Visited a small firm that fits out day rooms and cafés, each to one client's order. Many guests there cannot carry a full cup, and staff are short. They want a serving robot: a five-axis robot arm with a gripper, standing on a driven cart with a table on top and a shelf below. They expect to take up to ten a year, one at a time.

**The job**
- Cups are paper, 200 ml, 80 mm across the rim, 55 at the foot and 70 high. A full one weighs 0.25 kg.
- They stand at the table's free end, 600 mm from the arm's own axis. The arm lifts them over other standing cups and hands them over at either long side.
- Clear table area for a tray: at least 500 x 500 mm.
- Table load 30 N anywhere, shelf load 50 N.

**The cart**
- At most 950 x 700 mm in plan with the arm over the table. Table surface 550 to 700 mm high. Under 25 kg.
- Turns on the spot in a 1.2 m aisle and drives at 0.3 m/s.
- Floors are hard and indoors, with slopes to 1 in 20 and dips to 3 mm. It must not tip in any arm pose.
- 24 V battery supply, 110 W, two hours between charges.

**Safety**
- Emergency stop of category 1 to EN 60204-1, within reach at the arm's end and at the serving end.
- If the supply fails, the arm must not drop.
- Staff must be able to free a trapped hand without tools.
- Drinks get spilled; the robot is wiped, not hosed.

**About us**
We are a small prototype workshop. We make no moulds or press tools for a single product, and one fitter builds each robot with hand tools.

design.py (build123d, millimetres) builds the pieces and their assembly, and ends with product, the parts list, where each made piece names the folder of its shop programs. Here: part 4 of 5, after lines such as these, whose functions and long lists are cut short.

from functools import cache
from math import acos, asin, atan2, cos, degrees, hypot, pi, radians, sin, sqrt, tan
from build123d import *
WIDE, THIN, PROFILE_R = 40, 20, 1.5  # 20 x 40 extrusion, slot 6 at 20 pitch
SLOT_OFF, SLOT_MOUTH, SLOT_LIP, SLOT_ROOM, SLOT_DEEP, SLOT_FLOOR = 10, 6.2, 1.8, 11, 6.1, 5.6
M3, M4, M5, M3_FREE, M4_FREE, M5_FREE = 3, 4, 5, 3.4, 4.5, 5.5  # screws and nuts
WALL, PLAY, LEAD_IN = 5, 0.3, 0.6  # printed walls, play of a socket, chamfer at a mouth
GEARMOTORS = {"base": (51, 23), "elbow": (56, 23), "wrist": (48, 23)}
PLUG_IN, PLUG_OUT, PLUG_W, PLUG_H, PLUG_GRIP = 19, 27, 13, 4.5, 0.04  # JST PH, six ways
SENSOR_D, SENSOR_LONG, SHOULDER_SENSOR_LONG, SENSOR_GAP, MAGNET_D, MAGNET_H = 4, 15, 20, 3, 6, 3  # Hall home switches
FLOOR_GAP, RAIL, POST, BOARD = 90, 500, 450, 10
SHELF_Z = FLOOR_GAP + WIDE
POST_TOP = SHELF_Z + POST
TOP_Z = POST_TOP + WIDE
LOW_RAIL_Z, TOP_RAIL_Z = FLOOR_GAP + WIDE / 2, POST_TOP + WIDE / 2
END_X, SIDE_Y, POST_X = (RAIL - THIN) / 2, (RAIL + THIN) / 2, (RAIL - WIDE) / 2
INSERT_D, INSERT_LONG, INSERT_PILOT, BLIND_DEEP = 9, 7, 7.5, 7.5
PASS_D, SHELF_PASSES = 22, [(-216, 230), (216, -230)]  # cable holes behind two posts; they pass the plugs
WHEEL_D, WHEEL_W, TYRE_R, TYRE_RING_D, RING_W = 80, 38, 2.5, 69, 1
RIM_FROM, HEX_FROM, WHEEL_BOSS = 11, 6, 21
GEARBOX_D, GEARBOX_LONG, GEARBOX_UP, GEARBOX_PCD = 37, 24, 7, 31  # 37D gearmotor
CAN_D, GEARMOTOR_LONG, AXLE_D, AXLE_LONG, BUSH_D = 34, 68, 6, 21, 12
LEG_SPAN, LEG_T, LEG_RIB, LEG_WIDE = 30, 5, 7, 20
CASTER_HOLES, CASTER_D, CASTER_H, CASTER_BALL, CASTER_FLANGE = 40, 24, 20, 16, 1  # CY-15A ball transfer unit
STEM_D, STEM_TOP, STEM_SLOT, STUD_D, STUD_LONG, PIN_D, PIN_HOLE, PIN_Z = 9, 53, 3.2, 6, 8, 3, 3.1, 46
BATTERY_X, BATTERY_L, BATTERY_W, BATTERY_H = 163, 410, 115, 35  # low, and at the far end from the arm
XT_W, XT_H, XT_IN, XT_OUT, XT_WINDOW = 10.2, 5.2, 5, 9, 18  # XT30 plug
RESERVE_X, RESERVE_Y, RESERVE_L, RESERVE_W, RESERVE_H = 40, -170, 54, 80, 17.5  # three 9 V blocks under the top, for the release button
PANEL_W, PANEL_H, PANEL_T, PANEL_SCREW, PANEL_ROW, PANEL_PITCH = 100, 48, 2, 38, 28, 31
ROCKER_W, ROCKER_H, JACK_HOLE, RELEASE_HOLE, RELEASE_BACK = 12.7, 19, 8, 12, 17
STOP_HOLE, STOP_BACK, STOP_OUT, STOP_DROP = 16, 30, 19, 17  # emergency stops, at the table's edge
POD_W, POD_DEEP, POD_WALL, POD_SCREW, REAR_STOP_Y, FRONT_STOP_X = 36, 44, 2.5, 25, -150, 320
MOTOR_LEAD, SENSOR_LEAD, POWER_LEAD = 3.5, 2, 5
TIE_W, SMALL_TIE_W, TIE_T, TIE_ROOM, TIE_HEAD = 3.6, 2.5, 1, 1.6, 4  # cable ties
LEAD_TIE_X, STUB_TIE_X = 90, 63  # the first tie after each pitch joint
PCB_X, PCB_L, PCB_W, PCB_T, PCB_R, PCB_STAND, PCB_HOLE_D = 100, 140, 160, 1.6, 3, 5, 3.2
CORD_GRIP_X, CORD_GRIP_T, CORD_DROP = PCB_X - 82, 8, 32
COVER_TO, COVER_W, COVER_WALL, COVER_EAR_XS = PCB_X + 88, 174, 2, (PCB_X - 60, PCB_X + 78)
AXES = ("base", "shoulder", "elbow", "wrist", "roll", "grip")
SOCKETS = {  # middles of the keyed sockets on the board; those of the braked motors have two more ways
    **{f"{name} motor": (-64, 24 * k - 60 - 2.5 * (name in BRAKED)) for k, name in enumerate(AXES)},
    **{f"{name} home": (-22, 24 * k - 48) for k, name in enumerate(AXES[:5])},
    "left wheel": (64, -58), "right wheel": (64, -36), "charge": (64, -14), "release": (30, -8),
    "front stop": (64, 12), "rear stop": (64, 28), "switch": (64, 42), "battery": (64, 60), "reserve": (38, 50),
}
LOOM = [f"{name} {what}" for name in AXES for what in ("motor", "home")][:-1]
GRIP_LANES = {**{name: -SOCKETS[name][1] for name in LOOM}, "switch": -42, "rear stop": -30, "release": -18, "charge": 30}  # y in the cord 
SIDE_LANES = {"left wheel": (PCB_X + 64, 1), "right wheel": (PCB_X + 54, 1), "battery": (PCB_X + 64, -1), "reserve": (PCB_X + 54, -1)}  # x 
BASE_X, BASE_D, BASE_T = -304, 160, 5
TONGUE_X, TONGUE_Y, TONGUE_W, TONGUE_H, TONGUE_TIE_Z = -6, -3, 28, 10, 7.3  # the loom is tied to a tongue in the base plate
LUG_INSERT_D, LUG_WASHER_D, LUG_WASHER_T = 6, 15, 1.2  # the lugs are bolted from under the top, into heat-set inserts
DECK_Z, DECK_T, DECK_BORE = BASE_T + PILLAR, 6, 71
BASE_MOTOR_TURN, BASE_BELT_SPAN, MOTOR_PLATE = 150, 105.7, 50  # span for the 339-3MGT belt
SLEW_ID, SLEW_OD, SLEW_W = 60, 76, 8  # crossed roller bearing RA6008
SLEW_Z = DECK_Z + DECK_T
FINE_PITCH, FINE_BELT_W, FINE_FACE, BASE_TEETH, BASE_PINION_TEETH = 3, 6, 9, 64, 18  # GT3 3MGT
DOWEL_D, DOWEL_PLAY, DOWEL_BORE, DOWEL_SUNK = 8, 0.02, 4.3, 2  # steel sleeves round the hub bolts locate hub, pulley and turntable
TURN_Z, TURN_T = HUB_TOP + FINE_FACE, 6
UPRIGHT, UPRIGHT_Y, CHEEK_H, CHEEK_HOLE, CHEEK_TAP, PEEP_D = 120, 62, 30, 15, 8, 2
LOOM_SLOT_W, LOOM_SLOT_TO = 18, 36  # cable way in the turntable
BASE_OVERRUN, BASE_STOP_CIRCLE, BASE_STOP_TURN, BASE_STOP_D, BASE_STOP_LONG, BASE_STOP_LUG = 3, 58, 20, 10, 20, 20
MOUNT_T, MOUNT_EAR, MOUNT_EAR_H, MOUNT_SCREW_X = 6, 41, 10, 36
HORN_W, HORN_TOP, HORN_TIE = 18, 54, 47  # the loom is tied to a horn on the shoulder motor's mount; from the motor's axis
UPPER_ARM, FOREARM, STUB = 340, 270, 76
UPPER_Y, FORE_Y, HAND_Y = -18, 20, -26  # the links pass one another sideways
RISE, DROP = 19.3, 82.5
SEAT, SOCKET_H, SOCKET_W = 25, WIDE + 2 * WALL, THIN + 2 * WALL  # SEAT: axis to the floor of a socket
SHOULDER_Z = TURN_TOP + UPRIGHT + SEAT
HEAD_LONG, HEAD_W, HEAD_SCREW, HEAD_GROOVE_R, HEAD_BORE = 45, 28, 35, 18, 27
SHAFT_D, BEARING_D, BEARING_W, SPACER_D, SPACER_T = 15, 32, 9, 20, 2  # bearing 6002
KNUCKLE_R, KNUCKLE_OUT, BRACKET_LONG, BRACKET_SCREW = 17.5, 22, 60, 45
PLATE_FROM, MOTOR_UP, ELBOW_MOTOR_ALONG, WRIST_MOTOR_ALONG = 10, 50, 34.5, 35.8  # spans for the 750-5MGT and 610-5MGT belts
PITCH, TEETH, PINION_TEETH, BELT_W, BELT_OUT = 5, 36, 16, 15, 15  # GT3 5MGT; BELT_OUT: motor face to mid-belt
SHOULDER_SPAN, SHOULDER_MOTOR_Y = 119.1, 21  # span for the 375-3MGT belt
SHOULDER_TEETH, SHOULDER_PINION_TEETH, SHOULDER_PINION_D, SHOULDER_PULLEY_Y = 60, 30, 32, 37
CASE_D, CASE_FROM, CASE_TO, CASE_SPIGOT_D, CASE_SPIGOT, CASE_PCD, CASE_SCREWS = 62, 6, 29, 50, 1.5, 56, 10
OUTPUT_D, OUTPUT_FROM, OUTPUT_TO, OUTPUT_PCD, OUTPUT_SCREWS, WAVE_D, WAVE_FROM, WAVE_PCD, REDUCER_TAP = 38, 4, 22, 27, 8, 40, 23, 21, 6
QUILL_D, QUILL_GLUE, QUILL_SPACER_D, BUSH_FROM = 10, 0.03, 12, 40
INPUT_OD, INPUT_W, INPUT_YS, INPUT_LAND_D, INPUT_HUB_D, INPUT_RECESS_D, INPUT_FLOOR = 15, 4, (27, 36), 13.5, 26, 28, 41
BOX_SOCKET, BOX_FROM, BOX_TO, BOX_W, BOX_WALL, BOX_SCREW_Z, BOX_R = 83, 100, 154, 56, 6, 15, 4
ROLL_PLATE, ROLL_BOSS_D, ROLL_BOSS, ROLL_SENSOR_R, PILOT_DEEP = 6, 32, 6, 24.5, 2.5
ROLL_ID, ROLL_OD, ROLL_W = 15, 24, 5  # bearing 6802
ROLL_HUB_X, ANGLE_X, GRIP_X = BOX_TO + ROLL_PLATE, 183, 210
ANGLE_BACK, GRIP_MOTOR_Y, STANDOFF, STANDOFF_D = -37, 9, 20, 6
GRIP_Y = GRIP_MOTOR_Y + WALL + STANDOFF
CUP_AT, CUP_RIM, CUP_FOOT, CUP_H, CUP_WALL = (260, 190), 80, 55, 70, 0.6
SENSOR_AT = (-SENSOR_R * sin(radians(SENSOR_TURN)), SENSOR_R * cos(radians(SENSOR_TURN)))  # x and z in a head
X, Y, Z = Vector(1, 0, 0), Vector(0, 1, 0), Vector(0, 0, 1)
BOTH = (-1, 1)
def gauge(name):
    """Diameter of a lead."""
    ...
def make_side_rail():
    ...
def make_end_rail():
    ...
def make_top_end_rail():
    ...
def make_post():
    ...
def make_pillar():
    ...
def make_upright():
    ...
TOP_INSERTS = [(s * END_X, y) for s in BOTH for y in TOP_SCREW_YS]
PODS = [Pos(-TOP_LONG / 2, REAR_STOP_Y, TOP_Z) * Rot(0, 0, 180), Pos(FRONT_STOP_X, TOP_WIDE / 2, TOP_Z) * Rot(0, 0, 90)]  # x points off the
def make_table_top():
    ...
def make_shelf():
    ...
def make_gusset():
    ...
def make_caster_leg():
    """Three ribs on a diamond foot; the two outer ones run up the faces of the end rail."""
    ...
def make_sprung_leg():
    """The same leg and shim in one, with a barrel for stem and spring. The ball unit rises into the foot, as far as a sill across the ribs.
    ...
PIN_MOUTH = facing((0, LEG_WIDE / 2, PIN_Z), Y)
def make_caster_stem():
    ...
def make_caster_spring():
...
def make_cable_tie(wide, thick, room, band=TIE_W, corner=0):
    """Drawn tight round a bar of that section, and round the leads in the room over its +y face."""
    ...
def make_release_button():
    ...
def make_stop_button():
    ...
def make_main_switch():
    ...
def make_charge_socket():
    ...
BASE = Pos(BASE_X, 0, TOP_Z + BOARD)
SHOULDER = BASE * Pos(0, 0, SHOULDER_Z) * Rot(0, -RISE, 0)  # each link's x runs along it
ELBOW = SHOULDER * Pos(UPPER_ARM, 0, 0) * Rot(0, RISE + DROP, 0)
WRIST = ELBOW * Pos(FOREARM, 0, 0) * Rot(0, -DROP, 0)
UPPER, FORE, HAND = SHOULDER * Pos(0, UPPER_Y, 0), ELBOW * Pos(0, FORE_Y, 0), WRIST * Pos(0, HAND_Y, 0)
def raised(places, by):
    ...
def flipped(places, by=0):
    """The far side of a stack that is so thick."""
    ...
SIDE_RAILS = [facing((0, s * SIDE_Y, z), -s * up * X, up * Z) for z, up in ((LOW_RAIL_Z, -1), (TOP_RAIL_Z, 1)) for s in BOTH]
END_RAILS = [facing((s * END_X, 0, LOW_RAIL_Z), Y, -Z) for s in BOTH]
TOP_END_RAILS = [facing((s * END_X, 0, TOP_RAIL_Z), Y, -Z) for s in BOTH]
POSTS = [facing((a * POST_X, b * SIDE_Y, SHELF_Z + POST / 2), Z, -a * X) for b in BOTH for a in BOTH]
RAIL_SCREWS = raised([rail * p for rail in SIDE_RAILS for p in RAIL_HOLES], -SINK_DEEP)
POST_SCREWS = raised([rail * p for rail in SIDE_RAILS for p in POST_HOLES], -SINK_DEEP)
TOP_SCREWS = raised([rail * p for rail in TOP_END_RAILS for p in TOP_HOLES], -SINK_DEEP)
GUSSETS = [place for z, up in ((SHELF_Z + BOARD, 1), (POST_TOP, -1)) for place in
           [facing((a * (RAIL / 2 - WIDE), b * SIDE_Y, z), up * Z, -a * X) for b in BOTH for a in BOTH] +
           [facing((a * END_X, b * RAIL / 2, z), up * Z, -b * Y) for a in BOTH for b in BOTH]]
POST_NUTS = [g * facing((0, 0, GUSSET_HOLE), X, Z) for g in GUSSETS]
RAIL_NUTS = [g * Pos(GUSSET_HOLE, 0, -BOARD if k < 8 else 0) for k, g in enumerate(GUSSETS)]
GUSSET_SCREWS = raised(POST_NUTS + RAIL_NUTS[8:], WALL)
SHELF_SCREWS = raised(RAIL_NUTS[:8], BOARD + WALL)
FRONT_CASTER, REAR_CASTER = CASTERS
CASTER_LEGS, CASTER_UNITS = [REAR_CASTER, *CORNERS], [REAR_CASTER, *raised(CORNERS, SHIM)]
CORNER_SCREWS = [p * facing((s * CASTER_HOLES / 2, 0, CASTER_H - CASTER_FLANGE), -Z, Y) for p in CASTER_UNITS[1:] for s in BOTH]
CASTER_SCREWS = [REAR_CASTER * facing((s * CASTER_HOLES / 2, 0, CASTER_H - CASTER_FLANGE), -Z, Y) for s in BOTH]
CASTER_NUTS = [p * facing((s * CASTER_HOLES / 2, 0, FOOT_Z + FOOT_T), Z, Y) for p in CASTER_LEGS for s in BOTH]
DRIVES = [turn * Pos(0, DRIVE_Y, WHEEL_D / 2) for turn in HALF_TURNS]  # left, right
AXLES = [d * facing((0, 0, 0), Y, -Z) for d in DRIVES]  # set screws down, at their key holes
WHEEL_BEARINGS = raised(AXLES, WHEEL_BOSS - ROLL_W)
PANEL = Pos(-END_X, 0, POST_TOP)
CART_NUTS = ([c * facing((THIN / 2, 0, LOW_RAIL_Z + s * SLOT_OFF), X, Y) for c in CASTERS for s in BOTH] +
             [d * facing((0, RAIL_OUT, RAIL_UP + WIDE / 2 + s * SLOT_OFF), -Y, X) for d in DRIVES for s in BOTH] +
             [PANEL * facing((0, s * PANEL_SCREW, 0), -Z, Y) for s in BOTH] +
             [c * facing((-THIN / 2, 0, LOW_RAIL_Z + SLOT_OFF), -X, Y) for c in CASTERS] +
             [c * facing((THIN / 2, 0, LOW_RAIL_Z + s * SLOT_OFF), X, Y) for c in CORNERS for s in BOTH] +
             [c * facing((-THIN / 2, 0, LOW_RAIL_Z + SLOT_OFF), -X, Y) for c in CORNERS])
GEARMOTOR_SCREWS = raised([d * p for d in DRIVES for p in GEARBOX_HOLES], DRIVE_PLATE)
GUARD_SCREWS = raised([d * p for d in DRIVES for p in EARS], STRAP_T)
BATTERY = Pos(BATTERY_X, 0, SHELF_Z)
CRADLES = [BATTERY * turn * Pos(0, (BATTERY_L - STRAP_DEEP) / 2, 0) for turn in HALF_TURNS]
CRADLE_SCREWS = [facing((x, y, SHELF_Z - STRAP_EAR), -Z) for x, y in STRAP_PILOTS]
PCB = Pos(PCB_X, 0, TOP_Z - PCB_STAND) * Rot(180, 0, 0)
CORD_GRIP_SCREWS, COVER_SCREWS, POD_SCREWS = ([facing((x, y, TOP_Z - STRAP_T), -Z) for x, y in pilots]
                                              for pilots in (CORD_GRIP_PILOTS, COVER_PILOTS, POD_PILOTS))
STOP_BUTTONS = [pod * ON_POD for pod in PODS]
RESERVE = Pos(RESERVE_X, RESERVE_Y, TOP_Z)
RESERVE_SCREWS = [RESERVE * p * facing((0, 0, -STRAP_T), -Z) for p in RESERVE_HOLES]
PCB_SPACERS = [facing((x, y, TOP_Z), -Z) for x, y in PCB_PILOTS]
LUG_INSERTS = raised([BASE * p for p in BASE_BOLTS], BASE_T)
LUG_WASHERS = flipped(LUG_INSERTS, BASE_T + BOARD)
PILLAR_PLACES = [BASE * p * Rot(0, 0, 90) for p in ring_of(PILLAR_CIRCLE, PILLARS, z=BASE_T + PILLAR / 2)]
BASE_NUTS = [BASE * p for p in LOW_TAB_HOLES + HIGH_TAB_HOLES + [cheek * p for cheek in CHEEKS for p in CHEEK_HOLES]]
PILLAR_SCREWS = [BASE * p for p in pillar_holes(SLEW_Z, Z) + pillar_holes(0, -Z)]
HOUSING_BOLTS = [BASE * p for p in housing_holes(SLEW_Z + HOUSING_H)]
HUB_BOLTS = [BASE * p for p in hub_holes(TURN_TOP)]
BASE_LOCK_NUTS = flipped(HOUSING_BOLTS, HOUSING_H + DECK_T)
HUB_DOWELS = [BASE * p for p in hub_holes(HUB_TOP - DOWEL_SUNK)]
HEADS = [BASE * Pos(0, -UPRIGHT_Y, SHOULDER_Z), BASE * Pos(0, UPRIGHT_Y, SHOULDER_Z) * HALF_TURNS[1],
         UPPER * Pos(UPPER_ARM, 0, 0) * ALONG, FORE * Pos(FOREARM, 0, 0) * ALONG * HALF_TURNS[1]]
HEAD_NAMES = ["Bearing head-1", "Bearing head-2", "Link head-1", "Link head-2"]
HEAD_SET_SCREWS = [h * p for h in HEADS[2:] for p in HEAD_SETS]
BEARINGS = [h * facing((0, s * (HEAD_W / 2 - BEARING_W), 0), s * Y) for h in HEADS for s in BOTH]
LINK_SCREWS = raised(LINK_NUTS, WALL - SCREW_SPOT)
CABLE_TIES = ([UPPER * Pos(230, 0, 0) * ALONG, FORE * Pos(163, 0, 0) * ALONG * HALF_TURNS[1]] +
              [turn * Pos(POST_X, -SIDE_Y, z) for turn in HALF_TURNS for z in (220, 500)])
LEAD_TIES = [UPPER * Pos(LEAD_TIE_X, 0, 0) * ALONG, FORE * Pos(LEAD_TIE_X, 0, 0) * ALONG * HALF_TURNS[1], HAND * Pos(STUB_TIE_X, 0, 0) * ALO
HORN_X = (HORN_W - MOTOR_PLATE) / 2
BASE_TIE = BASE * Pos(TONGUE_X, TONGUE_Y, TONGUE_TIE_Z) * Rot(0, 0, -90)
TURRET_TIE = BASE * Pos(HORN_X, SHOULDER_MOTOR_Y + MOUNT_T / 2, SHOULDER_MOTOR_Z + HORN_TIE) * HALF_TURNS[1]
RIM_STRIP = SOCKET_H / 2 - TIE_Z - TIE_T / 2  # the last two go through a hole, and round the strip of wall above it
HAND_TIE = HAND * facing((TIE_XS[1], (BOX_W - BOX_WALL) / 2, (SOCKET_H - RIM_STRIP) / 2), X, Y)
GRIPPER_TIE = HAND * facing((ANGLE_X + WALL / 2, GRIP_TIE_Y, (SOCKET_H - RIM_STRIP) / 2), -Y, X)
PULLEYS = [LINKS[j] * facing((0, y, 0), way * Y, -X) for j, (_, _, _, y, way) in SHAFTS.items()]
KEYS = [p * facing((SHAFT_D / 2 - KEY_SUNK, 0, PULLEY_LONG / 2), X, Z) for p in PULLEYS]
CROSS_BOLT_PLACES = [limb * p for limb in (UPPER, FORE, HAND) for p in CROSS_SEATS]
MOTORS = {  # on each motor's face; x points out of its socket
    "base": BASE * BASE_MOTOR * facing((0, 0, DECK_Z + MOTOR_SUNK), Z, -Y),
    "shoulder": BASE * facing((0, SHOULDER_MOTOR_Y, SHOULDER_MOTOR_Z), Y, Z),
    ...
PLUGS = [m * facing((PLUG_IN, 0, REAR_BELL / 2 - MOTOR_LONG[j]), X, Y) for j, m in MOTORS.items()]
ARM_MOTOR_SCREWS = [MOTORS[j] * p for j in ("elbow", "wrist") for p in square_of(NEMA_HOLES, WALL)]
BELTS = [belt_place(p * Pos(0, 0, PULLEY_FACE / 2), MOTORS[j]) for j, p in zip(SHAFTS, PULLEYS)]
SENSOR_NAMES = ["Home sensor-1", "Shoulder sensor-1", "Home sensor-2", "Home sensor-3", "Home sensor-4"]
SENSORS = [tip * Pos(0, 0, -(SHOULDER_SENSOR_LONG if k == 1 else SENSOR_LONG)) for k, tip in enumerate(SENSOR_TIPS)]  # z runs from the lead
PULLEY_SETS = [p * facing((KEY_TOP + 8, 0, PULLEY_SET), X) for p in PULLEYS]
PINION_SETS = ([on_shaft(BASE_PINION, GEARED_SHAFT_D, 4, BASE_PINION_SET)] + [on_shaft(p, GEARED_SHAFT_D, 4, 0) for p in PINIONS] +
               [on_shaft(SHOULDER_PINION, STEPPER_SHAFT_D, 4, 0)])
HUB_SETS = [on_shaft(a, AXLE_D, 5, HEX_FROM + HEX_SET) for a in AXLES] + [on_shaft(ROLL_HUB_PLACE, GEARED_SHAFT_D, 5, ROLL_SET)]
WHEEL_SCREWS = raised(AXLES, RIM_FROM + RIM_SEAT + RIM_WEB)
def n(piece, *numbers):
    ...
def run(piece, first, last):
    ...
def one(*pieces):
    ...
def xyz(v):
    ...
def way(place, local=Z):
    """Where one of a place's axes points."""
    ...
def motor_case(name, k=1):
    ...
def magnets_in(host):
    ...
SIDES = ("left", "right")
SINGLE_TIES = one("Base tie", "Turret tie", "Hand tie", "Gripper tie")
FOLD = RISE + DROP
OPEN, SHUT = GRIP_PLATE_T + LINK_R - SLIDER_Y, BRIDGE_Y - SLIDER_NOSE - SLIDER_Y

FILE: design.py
# "peak" is where a motor stalls at its driver's setting. With microsteps it gives its holding torque x PHASE_AMPS / (1.41 x its rated current):
# base and elbow 0.113 N m, shoulder 0.276, wrist and roll 0.057. At the joint that is x reducer (planetary 90%, strain wave 70%) x belt
# (95%; base 3.56:1, shoulder 2:1, elbow and wrist 2.25:1). At full speed the shoulder keeps 29 N m and the elbow 11.
# Stretched out with a full cup the shoulder carries 17 N m, the elbow 7 and the wrist 2; the brakes alone hold 28 and 31 N m.
# "rated" keeps to the reducers' and belts' working loads (370 of 420 N in the elbow's belt). Each finger presses the cup with 18 N or more.
DRIVE_LIST = [
    {"joint": "base", "by": one("Base motor", "Base motor shaft"), "rated": 2.3, "peak": 3.4, "speed": 30},
    {"joint": "shoulder", "by": one("Shoulder motor", "Shoulder motor shaft"), "rated": 19, "peak": 36, "speed": 15, "brake": True},
    {"joint": "elbow", "by": one("Elbow motor", "Elbow motor shaft"), "rated": 10.5, "peak": 16.9, "speed": 30, "brake": True},
    {"joint": "wrist", "by": one("Wrist motor", "Wrist motor shaft"), "rated": 5, "peak": 8.5, "speed": 45},
    {"joint": "wrist roll", "by": ["Wrist motor-2", "Wrist motor shaft-2"], "rated": 2.4, "peak": 4, "speed": 60},
    {"joint": "grip", "by": one("Stepper", "Lead screw"), "rated": 60, "peak": 110, "speed": 8},
    *[{"joint": f"{s} wheel", "by": n("Wheel motor", k) + n("Wheel motor shaft", k), "rated": 0.7, "peak": 1, "speed": 430} for k, s in enumerate(SIDES, 1)],
]


# ================================================================ order of assembly
def put(copies, direction, travel):
    return [{"put": copies, "from": xyz(direction), "travel": travel}]


def each_in(piece, places, numbers, travel, local=Z):
    """Copies that go in along their own axes: one step for each direction."""
    steps = {}
    for k in numbers:
        steps.setdefault(tuple(way(places[k - 1], local)), []).append(f"{piece}-{k}")
    return [{"put": copies, "from": list(direction), "travel": travel} for direction, copies in steps.items()]


def first(*copies):
    return [{"put": list(copies)}]


def group(name, *steps):
    return [{"group": name, "steps": [s for some in steps for s in some]}]


def upto(a, b):
    return range(a, b + 1)


def whole_motor(name, k=1):
    return motor_case(name, k) + n(f"{name} shaft", k)


def belt_round(name, *wheels):
    """Each belt is endless: it is laid round its wheels first, and they go on their shafts together, with the tensioner slack."""
    return group(f"{name.lower()} belt", first(*wheels), [{"put": one(f"{name} belt"), "in_place": "threaded"}])


def bearing_in(k, travel=15):
    return put(n("Bearing inner", k) + n("Bearing outer", k), way(BEARINGS[k - 1]), travel)


def sensor_in(k):
    return put([SENSOR_NAMES[k]], way(SENSORS[k]), 25)


def head_group(k, bearings, sensor=None):
    return group(f"head {k}", first(HEAD_NAMES[k - 1]), bearings, each_in("Jack plate", HEADS, [k], 25, -Z), sensor_in(sensor) if sensor else [])


def head_with_shaft(k, joint):
    """No press force crosses the balls. The bracket's bearing goes on the bare shaft by its inner ring, to a depth stop, and into the head by its
    outer one; the pulley's bearing follows by both rings at once, with head and shaft on a stepped anvil."""
    return (group(f"{joint} shaft", first(f"{joint.title()} shaft-1"), bearing_in(2 * k, 60)) +
            head_group(k, put([f"@{joint} shaft"], way(BEARINGS[2 * k - 1]), 70) + bearing_in(2 * k - 1, 50), k - 1))


def plugged(name, plug, *brake):
    return group(name.lower(), first(*whole_motor(name), *one(*brake)), each_in("Motor plug", PLUGS, [plug], 10))


def motor_on(joint, k):
    return put([f"@{joint} motor"], way(MOTORS[joint], -Z), 40) + each_in("Arm motor screw", ARM_MOTOR_SCREWS, upto(4 * k - 3, 4 * k), 15)


def link_group(name, k, along, length, head=None):
    """A link with its slot nuts, its saddle and, where it carries a head, the jacks."""
    return group(f"{name.lower()} link", first(f"{name}-1"), put(run("Link nut", 4 * k + 1, 4 * k + 4), along, length),
                 put(n("Link saddle", k), -along, 10), put(n("Saddle screw", 2 * k - 1, 2 * k), -along, 35),
                 put(n("Jack screw", 2 * head - 1, 2 * head), along, 15) if head else [])


def link_screws(*numbers):
    return each_in("Link screw", LINK_SCREWS, numbers, 15)


def belt_on(name, k):
    out = way(PULLEYS[k - 1])
    return (belt_round(name, f"Joint pulley-{k}", f"Motor pulley-{k}") + put(n("Shaft spacer", k), out, 40) + each_in("Key", KEYS, [k], 10) +
            put([f"@{name.lower()} belt"], out, 40) + each_in("Pulley set screw", PULLEY_SETS, [k], 15) + each_in("Pinion set screw", PINION_SETS, [k + 1], 12))


def wheel_drive(k):
    """The bearing is pressed on the hub by its inner ring, and then into the bracket by its outer one."""
    out, name = Vector(way(AXLES[k - 1])), SIDES[k - 1]
    return (group(f"{name} wheel", first(f"Wheel rim-{k}"), put(n("Tyre", k), out, 45)) +
            group(f"{name} hub", first(f"Wheel hub-{k}"), put(n("Wheel bearing inner", k) + n("Wheel bearing outer", k), -out, 20)) +
            group(f"{name} drive", first(f"Wheel bracket-{k}"), put([f"@{name} hub"], out, 30), put(n("Wheel motor", k) + n("Wheel motor shaft", k), -out, 50),
                  put(run("Wheel motor screw", 4 * k - 3, 4 * k), out, 30), each_in("Hub set screw", HUB_SETS, [k], 20),
                  put(n("Motor guard", k), -out, 60), put(n("Guard screw", 2 * k - 1, 2 * k), -out, 70),
                  put([f"@{name} wheel"], out, 45), put(n("Wheel screw", k), out, 35)) +
            put([f"@{name} drive"], -Z, 60) + each_in("Cart screw", CART_NUTS, (3 + 2 * k, 4 + 2 * k), 60))


def caster_leg_on(k):
    return put([f"@caster {k}"], -Z, 45) + each_in("Cart screw", CART_NUTS, (2 * k - 1, 2 * k, 10 + k), 15)


def corner_leg(k):
    """The rear leg again, without its shim."""
    return (group(f"corner {k}", first(f"Caster leg-{k + 1}"), put(n("Caster", k + 1) + n("Caster ball", k + 1), -Z, 10),
                  put(n("Corner screw", 2 * k - 1, 2 * k), -Z, 25), put(n("Caster nut", 2 * k + 1, 2 * k + 2), Z, 12)) +
            put([f"@corner {k}"], -Z, 45) + each_in("Cart screw", CART_NUTS, (11 + 2 * k, 12 + 2 * k, 16 + k), 15))


def head_on(k, name, along):
    """The head of link k, with what is built on it; its set screws are drawn up before the belt is tightened."""
    return put([name], along, 30) + link_screws(4 * k + 3, 4 * k + 4) + each_in("Head set screw", HEAD_SET_SCREWS, (2 * k - 1, 2 * k), 10)


UP_ARM, DOWN_FORE = Vector(way(UPPER, X)), Vector(way(FORE, X))
ORDER = [
    # lower frame, shelf and posts
    *first("Side rail-1"), *put(n("Rail nut", 1, 2) + n("Cart nut", 7, 8), X, RAIL),
    *put(n("End rail", 1, 2), Y, 30), *put(run("Rail screw", 1, 4), -Y, 35), *put(run("Rail nut", 5, 8) + n("Cart nut", 1, 2, 3, 4, *upto(11, 18)), Y, RAIL),
    *put(n("Side rail", 2), Y, 30), *put(n("Rail nut", 3, 4) + n("Cart nut", 5, 6), X, RAIL), *put(run("Rail screw", 5, 8), Y, 35),
    *group("plunger", first("Caster stem-1"), put(one("Sprung caster", "Sprung ball"), -Z, 15)),
    *group("caster 1", first("Sprung leg-1"), put(one("Caster spring"), -Z, 70), put(["@plunger"], -Z, 35), put(one("Caster pin"), Y, 25)),
    *group("caster 2", first("Caster leg-1"), put(one("Caster shim"), -Z, 10), put(one("Caster", "Caster ball"), -Z, 10),
           put(n("Caster screw", 1, 2), -Z, 25), put(n("Caster nut", 1, 2), Z, 12)),
    *caster_leg_on(1), *caster_leg_on(2), *corner_leg(1), *corner_leg(2), *wheel_drive(1), *wheel_drive(2),
    *group("shelf", first("Shelf-1"), put(one("Battery"), -Z, 20), put(n("Battery cradle", 1, 2), -Z, 45), put(run("Cradle screw", 1, 4), -Z, 50),
           put(one("Battery plug"), -Y, 20)),
    *put(["@shelf"], Z, 60), *put(run("Post", 1, 4), Z, 30), *put(run("Post screw", 1, 4), -Z, 55), *put(run("Post nut", 1, 16), Z, POST),
    *put(run("Gusset", 1, 8), Z, POST), *put(run("Shelf screw", 1, 8), Z, 30), *each_in("Gusset screw", GUSSET_SCREWS, upto(1, 8), 25),
    # upper frame
    *group("upper frame", first("Side rail-3"), put(n("Rail nut", 9, 10), X, RAIL), put(n("Top end rail", 1, 2), Y, 30),
           put(run("Rail screw", 9, 12), -Y, 35), put(run("Rail nut", 13, 16) + n("Cart nut", 9, 10), Y, RAIL), put(n("Side rail", 4), Y, 30),
           put(n("Rail nut", 11, 12), X, RAIL), put(run("Rail screw", 13, 16), Y, 35), put(run("Gusset", 9, 16), -Z, 30),
           put(run("Gusset screw", 17, 24), -Z, 30)),
    *put(["@upper frame"], Z, 30), *put(run("Post screw", 5, 8), Z, 55), *each_in("Gusset screw", GUSSET_SCREWS, upto(9, 16), 25),
    *put(one("Switch panel"), -X, 30), *put(n("Cart screw", 9, 10), -Z, 55), *put(one("Main switch", "Release button", "Charge socket"), -X, 45),
    *put(one("Release button nut", "Charge socket nut"), X, 30),
    # table top with the board, the reserve battery and the stop buttons
    *group("reserve", first("Reserve tray-1"), put(one("Reserve battery"), Z, 25)),
    *[step for k, pod in enumerate(PODS, 1) for step in
      group(f"stop {k}", first(f"Stop pod-{k}"), put(n("Stop button nut", k), Z, 30), put(n("Stop button", k), way(pod, X), 40))],
    *group("top", first("Table top-1"), put(run("Top insert", 1, 8), -Z, 12), put(run("Board spacer", 1, 6), -Z, 10),
           put(one("Controller board"), -Z, 10), put(run("Board screw", 1, 6), -Z, 20), put(one("Cord grip"), -Z, 10),
           put(n("Cord grip screw", 1, 2), -Z, 50), put(["@stop 1"], -Z, 10), put(["@stop 2"], -Z, 10), put(run("Pod screw", 1, 4), -Z, 50),
           put(["@reserve"], -Z, 10), put(n("Reserve screw", 1, 2), -Z, 50)),
    *put(["@top"], Z, 40), *put(run("Top screw", 1, 8), -Z, 50),
    # the arm's base, built as a unit and bolted down by its lugs
    *group("turntable", first("Turntable-1"), put(magnets_in("Turntable"), -Z, 10), put(n("Upright", 1, 2), Z, 40), put(run("Upright screw", 1, 4), -Z, 25),
           put(one("Base stop"), -Z, 10), put(one("Base stop screw"), Z, 25),
           put(run("Base nut", 13, 16), Z, UPRIGHT), put(n("Upright cheek", 1, 2), Z, UPRIGHT), put(run("Cheek screw", 1, 4), -Z, 15),
           each_in("Base screw", BASE_NUTS, upto(13, 16), 15), put(run("Link nut", 1, 4), Z, 25), put(run("Jack screw", 1, 4), Z, 15)),
    *group("base plate", first("Base plate-1"), put(run("Lug insert", 1, 6), Z, 10)),
    *plugged("Base motor", 1), *belt_round("Base", "Base pulley-1", "Base motor pulley-1"),
    *group("slew", first("Bearing housing-1"), put(one("Base bearing inner", "Base bearing outer"), -Z, 15), sensor_in(0), put(one("Base hub"), Z, 25)),
    *group("base", first("Deck-1"), put(run("Pillar", 1, 3), -Z, 30), put(run("Pillar screw", 1, 6), Z, 20), put(["@slew"], Z, 15),
           put(run("Housing bolt", 1, 6), Z, 30), put(run("Base lock nut", 1, 6), -Z, 50), put(one("Hub clamp"), -Z, 60),
           put(["@base motor"], -Z, 40), put(run("Motor screw", 1, 4), Z, 30), put(["@base belt"], Z, 20), each_in("Pinion set screw", PINION_SETS, [1], 10),
           put(run("Hub dowel", 1, 4), Z, 15), put(["@turntable"], Z, 25), put(run("Hub bolt", 1, 4), Z, 45),
           put(run("Base nut", 1, 12), -Z, 50), put(["@base plate"], -Z, 30), put(run("Pillar screw", 7, 12), -Z, 20),
           each_in("Base screw", BASE_NUTS, upto(1, 12), 15)),
    *put(["@base"], Z, 20), *put(run("Lug washer", 1, 6), -Z, 130), *put(run("Lug bolt", 1, 6), -Z, 130),
    # upper arm, lowered onto the uprights with its heads on the shaft and its drive in the belt; the jacks then tighten the belt
    *head_group(1, bearing_in(1) + bearing_in(2), 1), *head_group(2, bearing_in(3) + bearing_in(4)), *head_with_shaft(3, "elbow"), *head_with_shaft(4, "wrist"),
    *plugged("Shoulder motor", 2, "Shoulder brake"), *plugged("Elbow motor", 3, "Elbow brake"), *plugged("Wrist motor", 4),
    *group("shoulder drive", first("Shoulder motor mount-1"), put(["@shoulder motor"], -Y, 40), put(run("Shoulder motor screw", 1, 4), Y, 20),
           put(one("Shoulder pinion"), Y, 20), each_in("Pinion set screw", PINION_SETS, [4], 20)),
    *group("input", first("Shoulder pulley-1"), *[put(n("Input bearing inner", k) + n("Input bearing outer", k), s * Y, 15) for k, s in enumerate(BOTH, 1)]),
    *group("reducer", first(*one("Reducer case", "Reducer output", "Wave generator")), put(one("Shoulder shaft"), -Y, 85),
           put(run("Flange screw", 1, OUTPUT_SCREWS), -Y, 90), put(one("Torque arm"), Y, 60), put(run("Case screw", 1, CASE_SCREWS), Y, 60),
           put(one("Quill spacer"), Y, 65), put(["@input"], Y, 60), put(run("Pulley screw", 1, 4), Y, 60), put(one("Shaft bush"), Y, 45)),
    *link_group("Upper arm", 1, UP_ARM, UPPER_ARM, 3),
    *group("upper arm", first("Shoulder bracket-1"), put(magnets_in("Shoulder bracket"), -Y, 10), put(["@reducer"], Y, 85),
           put(["@upper arm link"], UP_ARM, 60), each_in("Cross bolt", CROSS_BOLT_PLACES, (1, 2), 40), link_screws(5, 6), head_on(1, "@head 3", UP_ARM),
           motor_on("elbow", 1), put(["@shoulder drive"], -Z, 90), [{"put": one("Shoulder belt"), "in_place": "threaded"}],
           put(one("Shaft sleeve"), -Y, 50), put(["@head 1"], -Y, 40), put(["@head 2"], Y, 40), [{"put": one("Circlip"), "in_place": "opened"}]),
    *put(["@upper arm"], Z, 130), *put(n("Mount screw", 1, 2), Z, 60), *link_screws(1, 2, 3, 4),
    # forearm
    *link_group("Forearm", 2, DOWN_FORE, FOREARM, 4),
    *group("elbow bracket", first("Elbow bracket-1"), put(magnets_in("Elbow bracket"), -Y, 10)),
    *put(n("Shaft spacer", 3), Y, 50), *put(["@elbow bracket"], Y, 50), *put(["@forearm link"], DOWN_FORE, 60),
    *each_in("Cross bolt", CROSS_BOLT_PLACES, (3, 4), 40), *link_screws(9, 10), *motor_on("wrist", 2), *belt_on("Elbow", 1),
    # hand and gripper
    *group("roll drive", first("Roll plate-1"), put(one("Roll bearing inner", "Roll bearing outer"), X, 12), put(one("Roll hub"), X, 25), sensor_in(4),
           put(whole_motor("Wrist motor", 2), -X, 30), put(run("Motor screw", 5, 8), X, 20), each_in("Hub set screw", HUB_SETS, [3], 25)),
    *group("grip motor", first(*motor_case("Stepper"), "Lead screw-1"), put(one("Grip knob"), -Y, 20), each_in("Motor plug", PLUGS, [6], 10)),
    *group("slider", first("Slider-1"), put(one("Lead nut"), -Y, 12)),
    *group("jaws", first("Gripper frame-1"), put(["@slider"], X, 70)),
    *link_group("Hand stub", 3, X, STUB),
    *group("hand bracket", first("Hand bracket-1"), put(magnets_in("Hand bracket"), Y, 20)),
    *group("hand", first("@head 4"), put(n("Shaft spacer", 4), -Y, 55), put(["@hand bracket"], -Y, 55), put(["@hand stub link"], X, 50),
           each_in("Cross bolt", CROSS_BOLT_PLACES, (5, 6), 40), put(one("Roll housing"), X, 30), link_screws(13, 14, 15, 16),
           put(["@roll drive"], X, 55), put(run("Plate screw", 1, 4), X, 30), each_in("Motor plug", PLUGS, [5], 10)),
    *group("angle", first("Gripper angle-1"), put(magnets_in("Gripper angle"), -X, 10)),
    *group("wrist", first("@hand"), put(["@angle"], X, 15), put(run("Angle screw", 1, 3), X, 55), put(["@grip motor"], -Y, 90),
           put(run("Gripper spacer", 1, 4), Y, 50), put(["@jaws"], Y, 45), put(run("Gripper screw", 1, 4), Y, 60),
           put(n("Crank", 1, 2), Y, 30), put(n("Rocker", 1, 2), Y, 20), put(n("Drive link", 1, 2), -Z, 20), put(n("Finger", 1, 2), Y, 30),
           put(run("Pivot screw", 1, 8) + n("Slider screw", 1, 2), Z, 30), put(run("Pivot nut", 1, 10), -Z, 20), put(n("Finger pad", 1, 2), Y, 40)),
    *head_on(2, "@wrist", DOWN_FORE), *belt_on("Wrist", 2),
    # the leads are drawn in with their plugs on, and the board is covered
    {"put": run("Cable tie", 1, 6) + run("Lead tie", 1, 3) + SINGLE_TIES, "in_place": "tied"},
    *put(one("Controller cover"), -Z, 50), *put(run("Cover screw", 1, 4), -Z, 50),
    *put(one("Cup"), Z, 20),
]


# ================================================================ cables
LOOM_PITCH, LOOM_Z, UNDER_Z, DRIP = 3, TOP_RAIL_Z + 2, TOP_Z - CORD_DROP, 12  # side by side in the rail's window; behind it they dip, so that spills drip off
# Through the hub each lead has its place across the turntable's slot, in the lower (0) or the upper (1) layer.
HUB_LANES = {"elbow motor": (6, 0), "wrist motor": (2, 0), "roll motor": (-2, 0), "grip motor": (-6, 0),
             "shoulder home": (-3, 1), "wrist home": (1, 1), "roll home": (4, 1), "elbow home": (7, 1), "shoulder motor": (-6, 1)}
# On the horn: its place across it, in the inner (0) or the outer (1) row.
HORN_LANES = {"shoulder motor": (7, 0), "elbow motor": (3.5, 0), "wrist motor": (0, 0), "roll motor": (-3.5, 0), "grip motor": (-7, 0),
              "elbow home": (5, 1), "roll home": (1.7, 1), "wrist home": (-1.7, 1), "shoulder home": (-5, 1)}
# Round each pitch joint: y and radius of the loop; along the next link: its slot (0: the land between the two), and the depth in it.
ON_LAND = -MOTOR_LEAD / 2
SHOULDER_LANES = {"elbow motor": (-0.8, 27.1, 0, ON_LAND), "wrist motor": (-0.8, 23.5, -1, 0.7), "roll motor": (2.9, 23.5, -1, 4.2),
                  "grip motor": (2.9, 27.1, 1, 4.2), "wrist home": (-1, 30.3, 0.89, -0.5), "roll home": (1.2, 30.3, 0.89, 1.4),
                  "elbow home": (3.4, 30.3, 1.11, 1.2)}
ELBOW_LANES = {"wrist motor": (-1.5, 26.8, 0, ON_LAND), "roll motor": (-1.5, 30.5, -1, 4.2), "grip motor": (2.2, 30.5, 1, 4.2),
               "wrist home": (3.2, 27, -1, 1.2), "roll home": (3.2, 24.5, 1, 1.2)}
WRIST_LANES = {"roll motor": (-1, 28, 0.36, ON_LAND), "grip motor": (3, 28, 0, ON_LAND), "roll home": (-1, 32, -0.3, -SENSOR_LEAD / 2)}


def at(place, *points):
    return [(place * Pos(*p)).position for p in points]


def laid(body, points, d):
    """Stations along straight runs whose corners are rounded to a little over three diameters."""
    points = [Vector(p) for p in points]
    runs = [(b - a).normalized() for a, b in zip(points, points[1:])]
    stations = [(points[0], runs[0])]
    for corner, before, after in zip(points[1:], runs, runs[1:]):
        back = max(3.15 * d * tan(radians(before.get_angle(after)) / 2), d)
        stations += [(corner - before * back, before), (corner + after * back, after)]
    return [[body, xyz(p), xyz(v)] for p, v in stations + [(points[-1], runs[-1])]]


def round_axis(along, y, radius, angle, run):
    """A point of a loop round a pitch axis, and one so far on along its clockwise tangent."""
    c, s = cos(radians(angle)), sin(radians(angle))
    return (along + radius * c, y, radius * s), (along + radius * c + run * s, y, radius * s - run * c)


def from_socket(name):
    x, y = SOCKETS[name]
    top = at(PCB, (x, y, PCB_T))[0]
    return [top, Vector(top.X, top.Y, UNDER_Z)]


def through_grip(name):
    """From its socket, along its lane and out through the cord grip."""
    start, y = from_socket(name), GRIP_LANES[name]
    return start + ([] if name in LOOM else [(start[1].X - 30, start[1].Y, UNDER_Z), (start[1].X - 60, y, UNDER_Z)]) + [(CORD_GRIP_X - 14, y, UNDER_Z)]


def to_base(name, x=0):
    """From the board through the window in the end rail, to the foot of the riser."""
    row = LOOM_PITCH * (len(LOOM) // 2 - LOOM.index(name))
    return through_grip(name) + [(THIN - END_X, row, LOOM_Z), (-END_X - THIN, row, LOOM_Z), (BASE_X + 28, row, LOOM_Z - DRIP),
                                 (BASE_X + x, row, LOOM_Z - DRIP)], row


def into_plug(axis, out=12):
    return at(PLUGS[AXES.index(axis)], (0, 0, PLUG_OUT - PLUG_IN + out), (0, 0, PLUG_OUT - PLUG_IN))


def into_head_sensor(head, sensor):
    """Out of the link's slot, past the socket and round the groove between the cheeks."""
    points = [(-10, 9, -95), (-10, 14, -76), (-25, 14, -58), (-27.5, 9, -42), (-27.5, 9, -24), (-27.5, -2, -8), (-27.5, -2, 6), (SENSOR_AT[0], -2, SENSOR_AT[1])]
    return at(HEADS[head], *points) + [SENSORS[sensor].position]


def turn_back(link, axis, face):
    """On under the link's first tie, and back into the plug of the motor that the link carries: no movement reaches the crimps."""
    x = LEAD_TIE_X + 14
    return at(link, (x, face, 0)) + into_plug(axis, x - PLUG_OUT - (ELBOW_MOTOR_ALONG if axis == "elbow" else WRIST_MOTOR_ALONG))


def arm_lead(name):
    """A lead from the board through the hub and on, link by link, to its motor or sensor. It is tied on both sides of every joint."""
    d, (y, layer), (across, outer) = gauge(name), HUB_LANES[name], HORN_LANES[name]
    foot, x, z, rise = TONGUE_X + (WALL + d) / 2, -2 + 4.5 * layer, TURN_Z + 3.5 + 4 * layer, -LOOM_SLOT_TO - 1 + 4.5 * layer
    start, row = to_base(name, foot)
    route = laid("cart", start + at(BASE, (foot, row, 2 * TONGUE_H)), d)
    horn, tie = (HORN_X + across, SHOULDER_MOTOR_Y - d / 2 - outer * MOTOR_LEAD), SHOULDER_MOTOR_Z + HORN_TIE
    turret = at(BASE, (x, y, DECK_Z + 10), (x, y, z), (rise, y, z), (rise, y, tie - 30), (*horn, tie - 10))
    if name == "shoulder motor":
        return route + laid("turret", turret + at(BASE, (*horn, tie + 14)) + into_plug("shoulder", HORN_TIE + 14 - PLUG_OUT), d)
    turret += at(BASE, (*horn, tie + 9))
    if name == "shoulder home":
        return route + laid("turret", turret + into_head_sensor(0, 1)[2:], d)
    y, radius, slot, depth = SHOULDER_LANES[name]
    route += laid("turret", turret + at(BASE * Pos(0, 0, SHOULDER_Z), *round_axis(0, y, radius, 200, -30)[::-1]), d)
    face, up = UPPER_Y + THIN / 2 - depth, slot * SLOT_OFF
    upper = at(SHOULDER, *round_axis(0, y, radius, 55, 16), (BRACKET_LONG + 4, y, up), (LEAD_TIE_X - 8, face, up))
    if name == "elbow motor":
        return route + laid("upper arm", upper + turn_back(SHOULDER, "elbow", face), d)
    if name == "elbow home":
        return route + laid("upper arm", upper + into_head_sensor(2, 2), d)
    y, radius, slot, depth = ELBOW_LANES[name]
    upper += at(SHOULDER, (UPPER_ARM - 85, face, up), (UPPER_ARM - 55, y, up), *round_axis(UPPER_ARM, y, radius, 100, -14)[::-1])
    route += laid("upper arm", upper, d)
    face, up = FORE_Y - THIN / 2 + depth, slot * SLOT_OFF
    fore = at(ELBOW, *round_axis(0, y, radius, 60, 14), (BRACKET_LONG + 4, y, up), (LEAD_TIE_X - 8, face, up))
    if name == "wrist motor":
        return route + laid("forearm", fore + turn_back(ELBOW, "wrist", face), d)
    if name == "wrist home":
        return route + laid("forearm", fore + into_head_sensor(3, 3), d)
    y, radius, slot, depth = WRIST_LANES[name]
    fore += at(ELBOW, (FOREARM - 88, face, up), (FOREARM - 56, y, up), *round_axis(FOREARM, y, radius, -100, 14)[::-1])
    route += laid("forearm", fore, d)
    face, up = THIN / 2 - depth, slot * SLOT_OFF
    hand = at(WRIST, *round_axis(0, y, radius, -60, -14)) + at(HAND, (HEAD_LONG, 17.5, up - 4), (STUB_TIE_X - 8, face, up), (STUB_TIE_X + 11, face, up))
    if name == "roll motor":
        return route + laid("hand", hand + at(HAND, (87, 22, 42)) + into_plug("roll", 15), d)
    if name == "roll home":
        return route + laid("hand", hand + at(HAND, (88, 21, -28), (112, 0, -28), (138, 0, -ROLL_SENSOR_R)) + [SENSORS[4].position], d)
    # along the rim of the roll housing, over an arch of slack, along the rim of the gripper's angle, and down into the plug
    wall, rim, back = (BOX_W - BOX_WALL) / 2, (SOCKET_H + d) / 2, ANGLE_X + WALL / 2
    plug = into_plug("grip", 23)
    hand += at(HAND, (95, 27, 30), (112, wall, rim), (BOX_TO, wall, rim), (BOX_TO + 8, wall + 10, rim + 16))
    gripper = at(HAND, (back - 4, 34, rim + 16), (back, 18, rim), (back, GRIP_MOTOR_Y - 36, rim), (back, GRIP_MOTOR_Y - 36, PLUG_OUT + 23)) + plug
    return route + laid("hand", hand, d) + laid("gripper", gripper, d)


def base_lead(name):
    start, row = to_base(name, 0 if name == "base motor" else 11)
    if name == "base motor":
        return laid("cart", start + at(BASE, (0, row, 14), (14, 62, 12), (-20, 94, 10)) + into_plug("base", 24), gauge(name))
    return laid("cart", start + at(BASE, (11, row, 12), (20, 0, 26)) + at(BASE * BASE_SENSOR, (0, 0, 26)) + [SENSORS[0].position], gauge(name))


def up_post(hole, depth, lane):
    """From under the shelf through one of its holes, up the post's slot and out under the top rails."""
    x, y = SHELF_PASSES[hole]
    s, slot = (1 if y > 0 else -1), (POST_X - SLOT_OFF, RAIL / 2 + depth)
    return [(x + lane, y, LOW_RAIL_Z), (x + lane, y, SHELF_Z + 18), (-s * slot[0], s * slot[1], SHELF_Z + 55), (-s * slot[0], s * slot[1], POST_TOP - 45),
            (x + lane, s * 220, UNDER_Z), (x + s * 36 + lane, s * (184 + 2 * lane), UNDER_Z)]


def into_cover(name):
    """Through its slot in the cover's side, to its socket."""
    (x, s), (socket, below) = SIDE_LANES[name], from_socket(name)
    return [(x, s * (COVER_W / 2 + 30), UNDER_Z), *([(x, below.Y + s * 24, UNDER_Z)] if abs(x - below.X) > 1 else []), below, socket]

def wheel_lead(k):
    out = at(DRIVES[k], (0, -GEARMOTOR_LONG, GEARBOX_UP), (0, -95, GEARBOX_UP), (0, -95, LOW_RAIL_Z - WHEEL_D / 2))
    riser = up_post(0, (4.2, 0.7)[k], (2, -2)[k])
    return laid("cart", out + [(riser[0][0], riser[0][1] - 40, LOW_RAIL_Z)] + riser + into_cover(f"{SIDES[k]} wheel"), MOTOR_LEAD)


def panel_lead(name, y, back):
    """From its socket through the cord grip, along the top's underside and down to its terminals on the panel."""
    return laid("cart", through_grip(name) + [(70 - END_X, 1.4 * y, UNDER_Z)] + at(PANEL * on_panel(y), (0, 0, -back - 14), (0, 0, -back)), gauge(name))


def stop_lead(k):
    """From its socket through the window in an end rail, and into the pod from behind."""
    name, s = (("rear stop", -1), ("front stop", 1))[k]
    start = from_socket(name) + [(COVER_TO + 14, -SOCKETS[name][1], UNDER_Z)] if k else through_grip(name)
    window = [(s * (END_X - THIN), -12, TOP_RAIL_Z - 3), (s * (END_X + THIN), -12, TOP_RAIL_Z - 3)]
    return laid("cart", start + window + at(STOP_BUTTONS[k], (0, 0, -POD_DEEP - 20), (0, 0, -STOP_BACK)), MOTOR_LEAD)


def battery_lead():
    plug, riser = at(BATTERY * BATTERY_SOCKET, (0, 0, XT_IN + XT_OUT)), up_post(1, 3.4, 0)
    return laid("cart", plug + [(BATTERY_X, *riser[0][1:])] + riser + into_cover("battery"), POWER_LEAD)


def reserve_lead():
    """Out of the tray, along the top's underside and into the cover."""
    low = -RESERVE_H / 2
    start = at(RESERVE, (RESERVE_L / 2, 0, low), (90, 0, low), (SIDE_LANES["reserve"][0] - RESERVE_X, 25, -CORD_DROP))
    return laid("cart", start + into_cover("reserve"), MOTOR_LEAD)


# Rails:  battery 25.6 V (20 to 29.2) 10 Ah -> 7.5 A fuse -> main switch -> +24V, 5 A at most; the charge socket joins by a 3 A fuse.
#         VM, 24 V, 4.5 A: +24V through relay K1 and MOSFET Q1, which closes 50 ms after it and charges the capacitors at 1.3 A.
#         BRAKES, 24 V, 0.3 A: VM through MOSFET Q3, or +24V through a 1 A fuse and the release button, by the "release" lead (2 x 0.25 mm2).
#         RESERVE, 27 V: three 9 V blocks by the "reserve" lead (2 x 0.25 mm2). They and +24V each reach the release button through a diode.
#         +3V3, 1 A: step-down converter U1 from +24V. It feeds the drivers' logic, sensors, encoders and, by a diode, the microcontroller.
# Motors: DRV8825 modules A1 to A6 on VM, 1.5 A a phase at most, each by its "motor" lead (4 x 0.25 mm2). Left and right wheel: DRV8871
#         U2 and U3 on VM, limited to 1 A, by the "wheel" leads, which also carry the encoders (6 x 0.2 mm2).
# Brakes: on shoulder and elbow, by two more cores in the motor's lead and plug, so that a pulled plug shuts the brake too. Q3 lifts them only
#         while the microcontroller asks, both drivers report no fault, and no stop is pressed; without supply they are shut. Wrist, roll and
#         grip hold without current: reducer and motor detent take 1.5 N m to drive back, against 0.9 and 0.4, and the screw locks itself.
# Inputs: five Hall home switches by the "home" leads (3 x 0.08 mm2). Each is on from its home to one end of the travel, and off elsewhere.
CABLES = [{"name": name, "d": d, "finish": "black rubber", "through": through} for name, d, through in [
    *[(name, gauge(name), arm_lead(name) if name in HUB_LANES else base_lead(name)) for name in LOOM],
    *[(f"{s} wheel", MOTOR_LEAD, wheel_lead(k)) for k, s in enumerate(SIDES)],
    ("battery", POWER_LEAD, battery_lead()),
    ("switch", POWER_LEAD, panel_lead("switch", -PANEL_PITCH, 17)), ("charge", MOTOR_LEAD, panel_lead("charge", PANEL_PITCH, 13)),
    ("release", MOTOR_LEAD, panel_lead("release", 0, RELEASE_BACK)), ("reserve", MOTOR_LEAD, reserve_lead()),
    *[(f"{end} stop", MOTOR_LEAD, stop_lead(k)) for k, end in enumerate(("rear", "front"))],
]]


# ================================================================ at work
CUP_HELD, CUP_CLEAR = 110, 182  # the cup's axis ahead of the gripper's plate: between the pads, and beyond the tips
GRIP_HEIGHT, CUP_GRIP, LIFT = 38, -6.2, 90


def reach(ahead, height):
    """Joint values that hold the hand level at that height, with the cup's axis so far ahead of the gripper's plate."""
    x, y, offset = CUP_AT[0] - BASE_X, CUP_AT[1], HAND_Y + GRIP_Y + ahead
    out = sqrt(x * x + y * y - offset * offset)
    a, b = out - GRIP_X, height - SHOULDER_Z
    fold = degrees(acos((a * a + b * b - UPPER_ARM ** 2 - FOREARM ** 2) / (2 * UPPER_ARM * FOREARM)))
    rise = degrees(atan2(b, a) + atan2(FOREARM * sin(radians(fold)), UPPER_ARM + FOREARM * cos(radians(fold))))
    angles = {"base": degrees(atan2(y, x) - atan2(offset, out)), "shoulder": rise - RISE, "elbow": FOLD - fold, "wrist": fold - rise - DROP}
    return {joint: round(angle, 2) for joint, angle in angles.items()}


def carry(lift):
    return {**reach(CUP_HELD, GRIP_HEIGHT + lift), "cup": lift}


SHOW = [
    {"move": {"base": -60, "shoulder": 45, "elbow": 25, "wrist": -60, "wrist roll": 90}, "seconds": 1.4},
    {"move": {**reach(CUP_CLEAR, GRIP_HEIGHT), "wrist roll": 0, "grip": OPEN}, "seconds": 1.4},
    {"move": reach(CUP_HELD, GRIP_HEIGHT), "seconds": 0.6},
    {"move": {"grip": CUP_GRIP}, "seconds": 0.4},
    *[{"move": carry(LIFT * k / 3), "seconds": 0.25, "steady": True} for k in (1, 2, 3, 2, 1, 0)],
    {"move": {"grip": OPEN}, "seconds": 0.3},
    {"move": reach(CUP_CLEAR, GRIP_HEIGHT), "seconds": 0.5},
    {"move": {"base": 0, "shoulder": 0, "elbow": 0, "wrist": 0, "grip": 0, "roll": 250}, "seconds": 1},
]


if __name__ == "__main__":
    side_rail, end_rail, top_end_rail, post, gusset = make_side_rail(), make_end_rail(), make_top_end_rail(), make_post(), make_gusset()
    caster_leg, caster, caster_ball, cradle = make_caster_leg(), make_caster(), make_caster_ball(), make_battery_cradle()
    wheel_bracket, guard, gearmotor, axle = make_wheel_bracket(), make_motor_guard(), make_gearmotor(), make_gearmotor_shaft()
    wheel_hub, rim, tyre = make_wheel_hub(), make_wheel_rim(), make_tyre()
    pillar, upright, head, link_head, spacer = make_pillar(), make_upright(), make_bearing_head(), make_link_head(), make_shaft_spacer()
    cheek, jack_plate, link_saddle, brake = make_upright_cheek(), make_jack_plate(), make_link_saddle(), make_brake()
    cable_tie, lead_tie = (make_cable_tie(WIDE, THIN, room, corner=PROFILE_R) for room in (TIE_ROOM, MOTOR_LEAD))
    stop_pod, stop_button = make_stop_pod(), make_stop_button()
    lug_insert, washer = make_lug_insert(), tube(LUG_WASHER_D, 5.3, LUG_WASHER_T)
    pulley, pinion, key = make_joint_pulley(), make_motor_pulley(), make_key()
    crank, rocker, drive_link, finger, pad = make_crank(), make_rocker(), make_drive_link(), make_finger(), make_finger_pad()
    slot_nut, slot_screw = make_slot_nut(), make_screw("button", 5, 10)
    insert, standoff, board_spacer = tube(INSERT_D, 5, INSERT_LONG), tube(STANDOFF_D, 3.2, STANDOFF), tube(6, 3.2, PCB_STAND)
    sensor, magnet = make_round(SENSOR_D, SENSOR_LONG), make_round(MAGNET_D, MAGNET_H)
    slew, bearing, roll_bearing = make_bearing(SLEW_ID, SLEW_OD, SLEW_W), make_bearing(SHAFT_D, BEARING_D, BEARING_W), make_bearing(ROLL_ID, ROLL_OD, ROLL_W)
    input_bearing_rings, reducer = make_bearing(QUILL_D, INPUT_OD, INPUT_W), make_reducer()
    dowel = tube(DOWEL_D - DOWEL_PLAY, DOWEL_BORE, FINE_FACE + 2 * DOWEL_SUNK)
    geared = {joint: make_geared_stepper(*sizes) for joint, sizes in GEARMOTORS.items()}
    belts = [place * make_belt(PITCH, TEETH, PINION_TEETH, span, BELT_W) for place, span in BELTS]
    shoulder_belt = make_belt(FINE_PITCH, SHOULDER_TEETH, SHOULDER_PINION_TEETH, SHOULDER_SPAN, FINE_BELT_W)
    base_belt = make_belt(FINE_PITCH, BASE_TEETH, BASE_PINION_TEETH, BASE_BELT_SPAN, FINE_BELT_W)

    assembly = Compound(children=[
        *[p * side_rail for p in SIDE_RAILS],  # Side rail
        *[p * end_rail for p in END_RAILS],  # End rail
        *[p * top_end_rail for p in TOP_END_RAILS],  # Top end rail
        *[p * post for p in POSTS],  # Post
        *[p * gusset for p in GUSSETS],  # Gusset
        Pos(0, 0, SHELF_Z) * make_shelf(),  # Shelf-1
        Pos(0, 0, TOP_Z) * make_table_top(),  # Table top-1
        *[p * make_screw("cap", 5, 25) for p in RAIL_SCREWS],  # Rail screw
        *[p * make_screw("cap", 5, 45) for p in POST_SCREWS],  # Post screw
        *[p * make_screw("cap", 5, 40) for p in TOP_SCREWS],  # Top screw
        *[Pos(x, y, TOP_Z) * insert for x, y in TOP_INSERTS],  # Top insert
        *[p * slot_nut for p in POST_NUTS],  # Post nut
        *[p * slot_nut for p in RAIL_NUTS],  # Rail nut
        *[p * slot_screw for p in GUSSET_SCREWS],  # Gusset screw
        *[p * make_screw("button", 5, 20) for p in SHELF_SCREWS],  # Shelf screw
        *[p * slot_nut for p in CART_NUTS],  # Cart nut
        *[p * slot_screw for p in raised(CART_NUTS, WALL)],  # Cart screw
        FRONT_CASTER * make_sprung_leg(),  # Sprung leg-1
        FRONT_CASTER * Pos(0, 0, STEM_TOP) * make_caster_spring(),  # Caster spring-1
        FRONT_CASTER * make_caster_stem(),  # Caster stem-1
        FRONT_CASTER * PIN_MOUTH * Pos(0, 0, -LEG_WIDE) * make_caster_pin(),  # Caster pin-1
        FRONT_CASTER * make_stud_caster(),  # Sprung caster-1
        FRONT_CASTER * Pos(0, 0, CASTER_BALL / 2) * caster_ball,  # Sprung ball-1
        *[p * caster_leg for p in CASTER_LEGS],  # Caster leg
        REAR_CASTER * make_caster_shim(),  # Caster shim-1
        *[p * caster for p in CASTER_UNITS],  # Caster
        *[p * Pos(0, 0, CASTER_BALL / 2) * caster_ball for p in CASTER_UNITS],  # Caster ball
        *[p * make_screw("button", 4, 16) for p in CASTER_SCREWS],  # Caster screw
        *[p * make_screw("button", 4, 12) for p in CORNER_SCREWS],  # Corner screw
        *[p * make_nut(4, 7, 3.2, 1.8) for p in CASTER_NUTS],  # Caster nut
        *[p * wheel_bracket for p in DRIVES],  # Wheel bracket
        *[p * guard for p in DRIVES],  # Motor guard
        *[p * gearmotor for p in DRIVES],  # Wheel motor
        *[p * axle for p in AXLES],  # Wheel motor shaft
        *[p * make_screw("button", 3, 8) for p in GEARMOTOR_SCREWS],  # Wheel motor screw
        *[p * make_screw("pan", 2.9, 13) for p in GUARD_SCREWS],  # Guard screw
        *[p * roll_bearing[0] for p in WHEEL_BEARINGS],  # Wheel bearing inner
        *[p * roll_bearing[1] for p in WHEEL_BEARINGS],  # Wheel bearing outer
        *[p * wheel_hub for p in raised(AXLES, HEX_FROM)],  # Wheel hub
        *[p * rim for p in raised(AXLES, RIM_FROM)],  # Wheel rim
        *[p * tyre for p in raised(AXLES, RIM_FROM)],  # Tyre
        *[p * make_screw("cap", 4, 10) for p in WHEEL_SCREWS],  # Wheel screw
        BATTERY * make_battery(),  # Battery-1
        BATTERY * BATTERY_SOCKET * make_battery_plug(),  # Battery plug-1
        *[p * cradle for p in CRADLES],  # Battery cradle
        *[p * make_screw("pan", 2.9, 13) for p in CRADLE_SCREWS],  # Cradle screw
        PCB * make_controller_board(),  # Controller board-1
        *[p * board_spacer for p in PCB_SPACERS],  # Board spacer
        *[p * make_screw("pan", 2.9, 13) for p in raised(PCB_SPACERS, PCB_STAND + PCB_T)],  # Board screw
        Pos(CORD_GRIP_X, 0, TOP_Z) * make_cord_grip(),  # Cord grip-1
        *[p * make_screw("pan", 2.9, 9.5) for p in CORD_GRIP_SCREWS],  # Cord grip screw
        Pos(0, 0, TOP_Z) * make_controller_cover(),  # Controller cover-1
        *[p * make_screw("pan", 2.9, 9.5) for p in COVER_SCREWS],  # Cover screw
        *[p * cable_tie for p in CABLE_TIES],  # Cable tie
        *[p * lead_tie for p in LEAD_TIES],  # Lead tie
        BASE_TIE * make_cable_tie(TONGUE_W, WALL, MOTOR_LEAD),  # Base tie-1
        TURRET_TIE * make_cable_tie(HORN_W, MOUNT_T, MOTOR_LEAD + SENSOR_LEAD),  # Turret tie-1
        HAND_TIE * make_cable_tie(BOX_WALL, RIM_STRIP, MOTOR_LEAD, SMALL_TIE_W),  # Hand tie-1
        GRIPPER_TIE * make_cable_tie(WALL, RIM_STRIP, MOTOR_LEAD, SMALL_TIE_W),  # Gripper tie-1
        PANEL * make_switch_panel(),  # Switch panel-1
        *[p * stop_pod for p in PODS],  # Stop pod
        *[p * make_screw("pan", 2.9, 9.5) for p in POD_SCREWS],  # Pod screw
        RESERVE * make_reserve_tray(),  # Reserve tray-1
        RESERVE * make_reserve_battery(),  # Reserve battery-1
        *[p * make_screw("pan", 2.9, 9.5) for p in RESERVE_SCREWS],  # Reserve screw
        *[p * stop_button for p in STOP_BUTTONS],  # Stop button
        *[p * make_nut(STOP_HOLE, 19, 3) for p in flipped(STOP_BUTTONS, POD_WALL)],  # Stop button nut
        PANEL * on_panel(-PANEL_PITCH) * make_main_switch(),  # Main switch-1
        PANEL * on_panel(PANEL_PITCH) * make_charge_socket(),  # Charge socket-1
        flipped([PANEL * on_panel(PANEL_PITCH)], PANEL_T)[0] * make_nut(JACK_HOLE, 13, 4),  # Charge socket nut-1
        PANEL * on_panel(0) * make_release_button(),  # Release button-1
        flipped([PANEL * on_panel(0)], PANEL_T)[0] * make_nut(RELEASE_HOLE, 14, 3),  # Release button nut-1

        BASE * make_base_plate(),  # Base plate-1
        *[p * lug_insert for p in LUG_INSERTS],  # Lug insert
        *[p * make_screw("button", 5, 16) for p in raised(LUG_WASHERS, LUG_WASHER_T)],  # Lug bolt
        *[p * washer for p in LUG_WASHERS],  # Lug washer
        *[p * pillar for p in PILLAR_PLACES],  # Pillar
        *[p * make_screw("sunk", 5, 16) for p in PILLAR_SCREWS],  # Pillar screw
        *[p * slot_nut for p in BASE_NUTS],  # Base nut
        *[p * slot_screw for p in raised(BASE_NUTS, WALL)],  # Base screw
        BASE * make_deck(),  # Deck-1
        BASE * make_bearing_housing(),  # Bearing housing-1
        BASE * Pos(0, 0, SLEW_Z) * slew[0],  # Base bearing inner-1
        BASE * Pos(0, 0, SLEW_Z) * slew[1],  # Base bearing outer-1
        *[p * make_screw("sunk", 4, 25) for p in HOUSING_BOLTS],  # Housing bolt
        BASE * make_base_hub(),  # Base hub-1
        BASE * make_hub_clamp(),  # Hub clamp-1
        BASE * make_base_pulley(),  # Base pulley-1
        BASE * make_turntable(),  # Turntable-1
        BASE * BASE_STOP_HOLE * Pos(0, 0, -TURN_T - BASE_STOP_LONG) * tube(BASE_STOP_D, M5, BASE_STOP_LONG),  # Base stop-1
        BASE * BASE_STOP_HOLE * make_screw("sunk", 5, 20),  # Base stop screw-1
        *[p * dowel for p in HUB_DOWELS],  # Hub dowel
        *[p * make_screw("sunk", 4, 35) for p in HUB_BOLTS],  # Hub bolt
        *[p * make_nut(4, 7, 3.2, 1.8) for p in BASE_LOCK_NUTS],  # Base lock nut
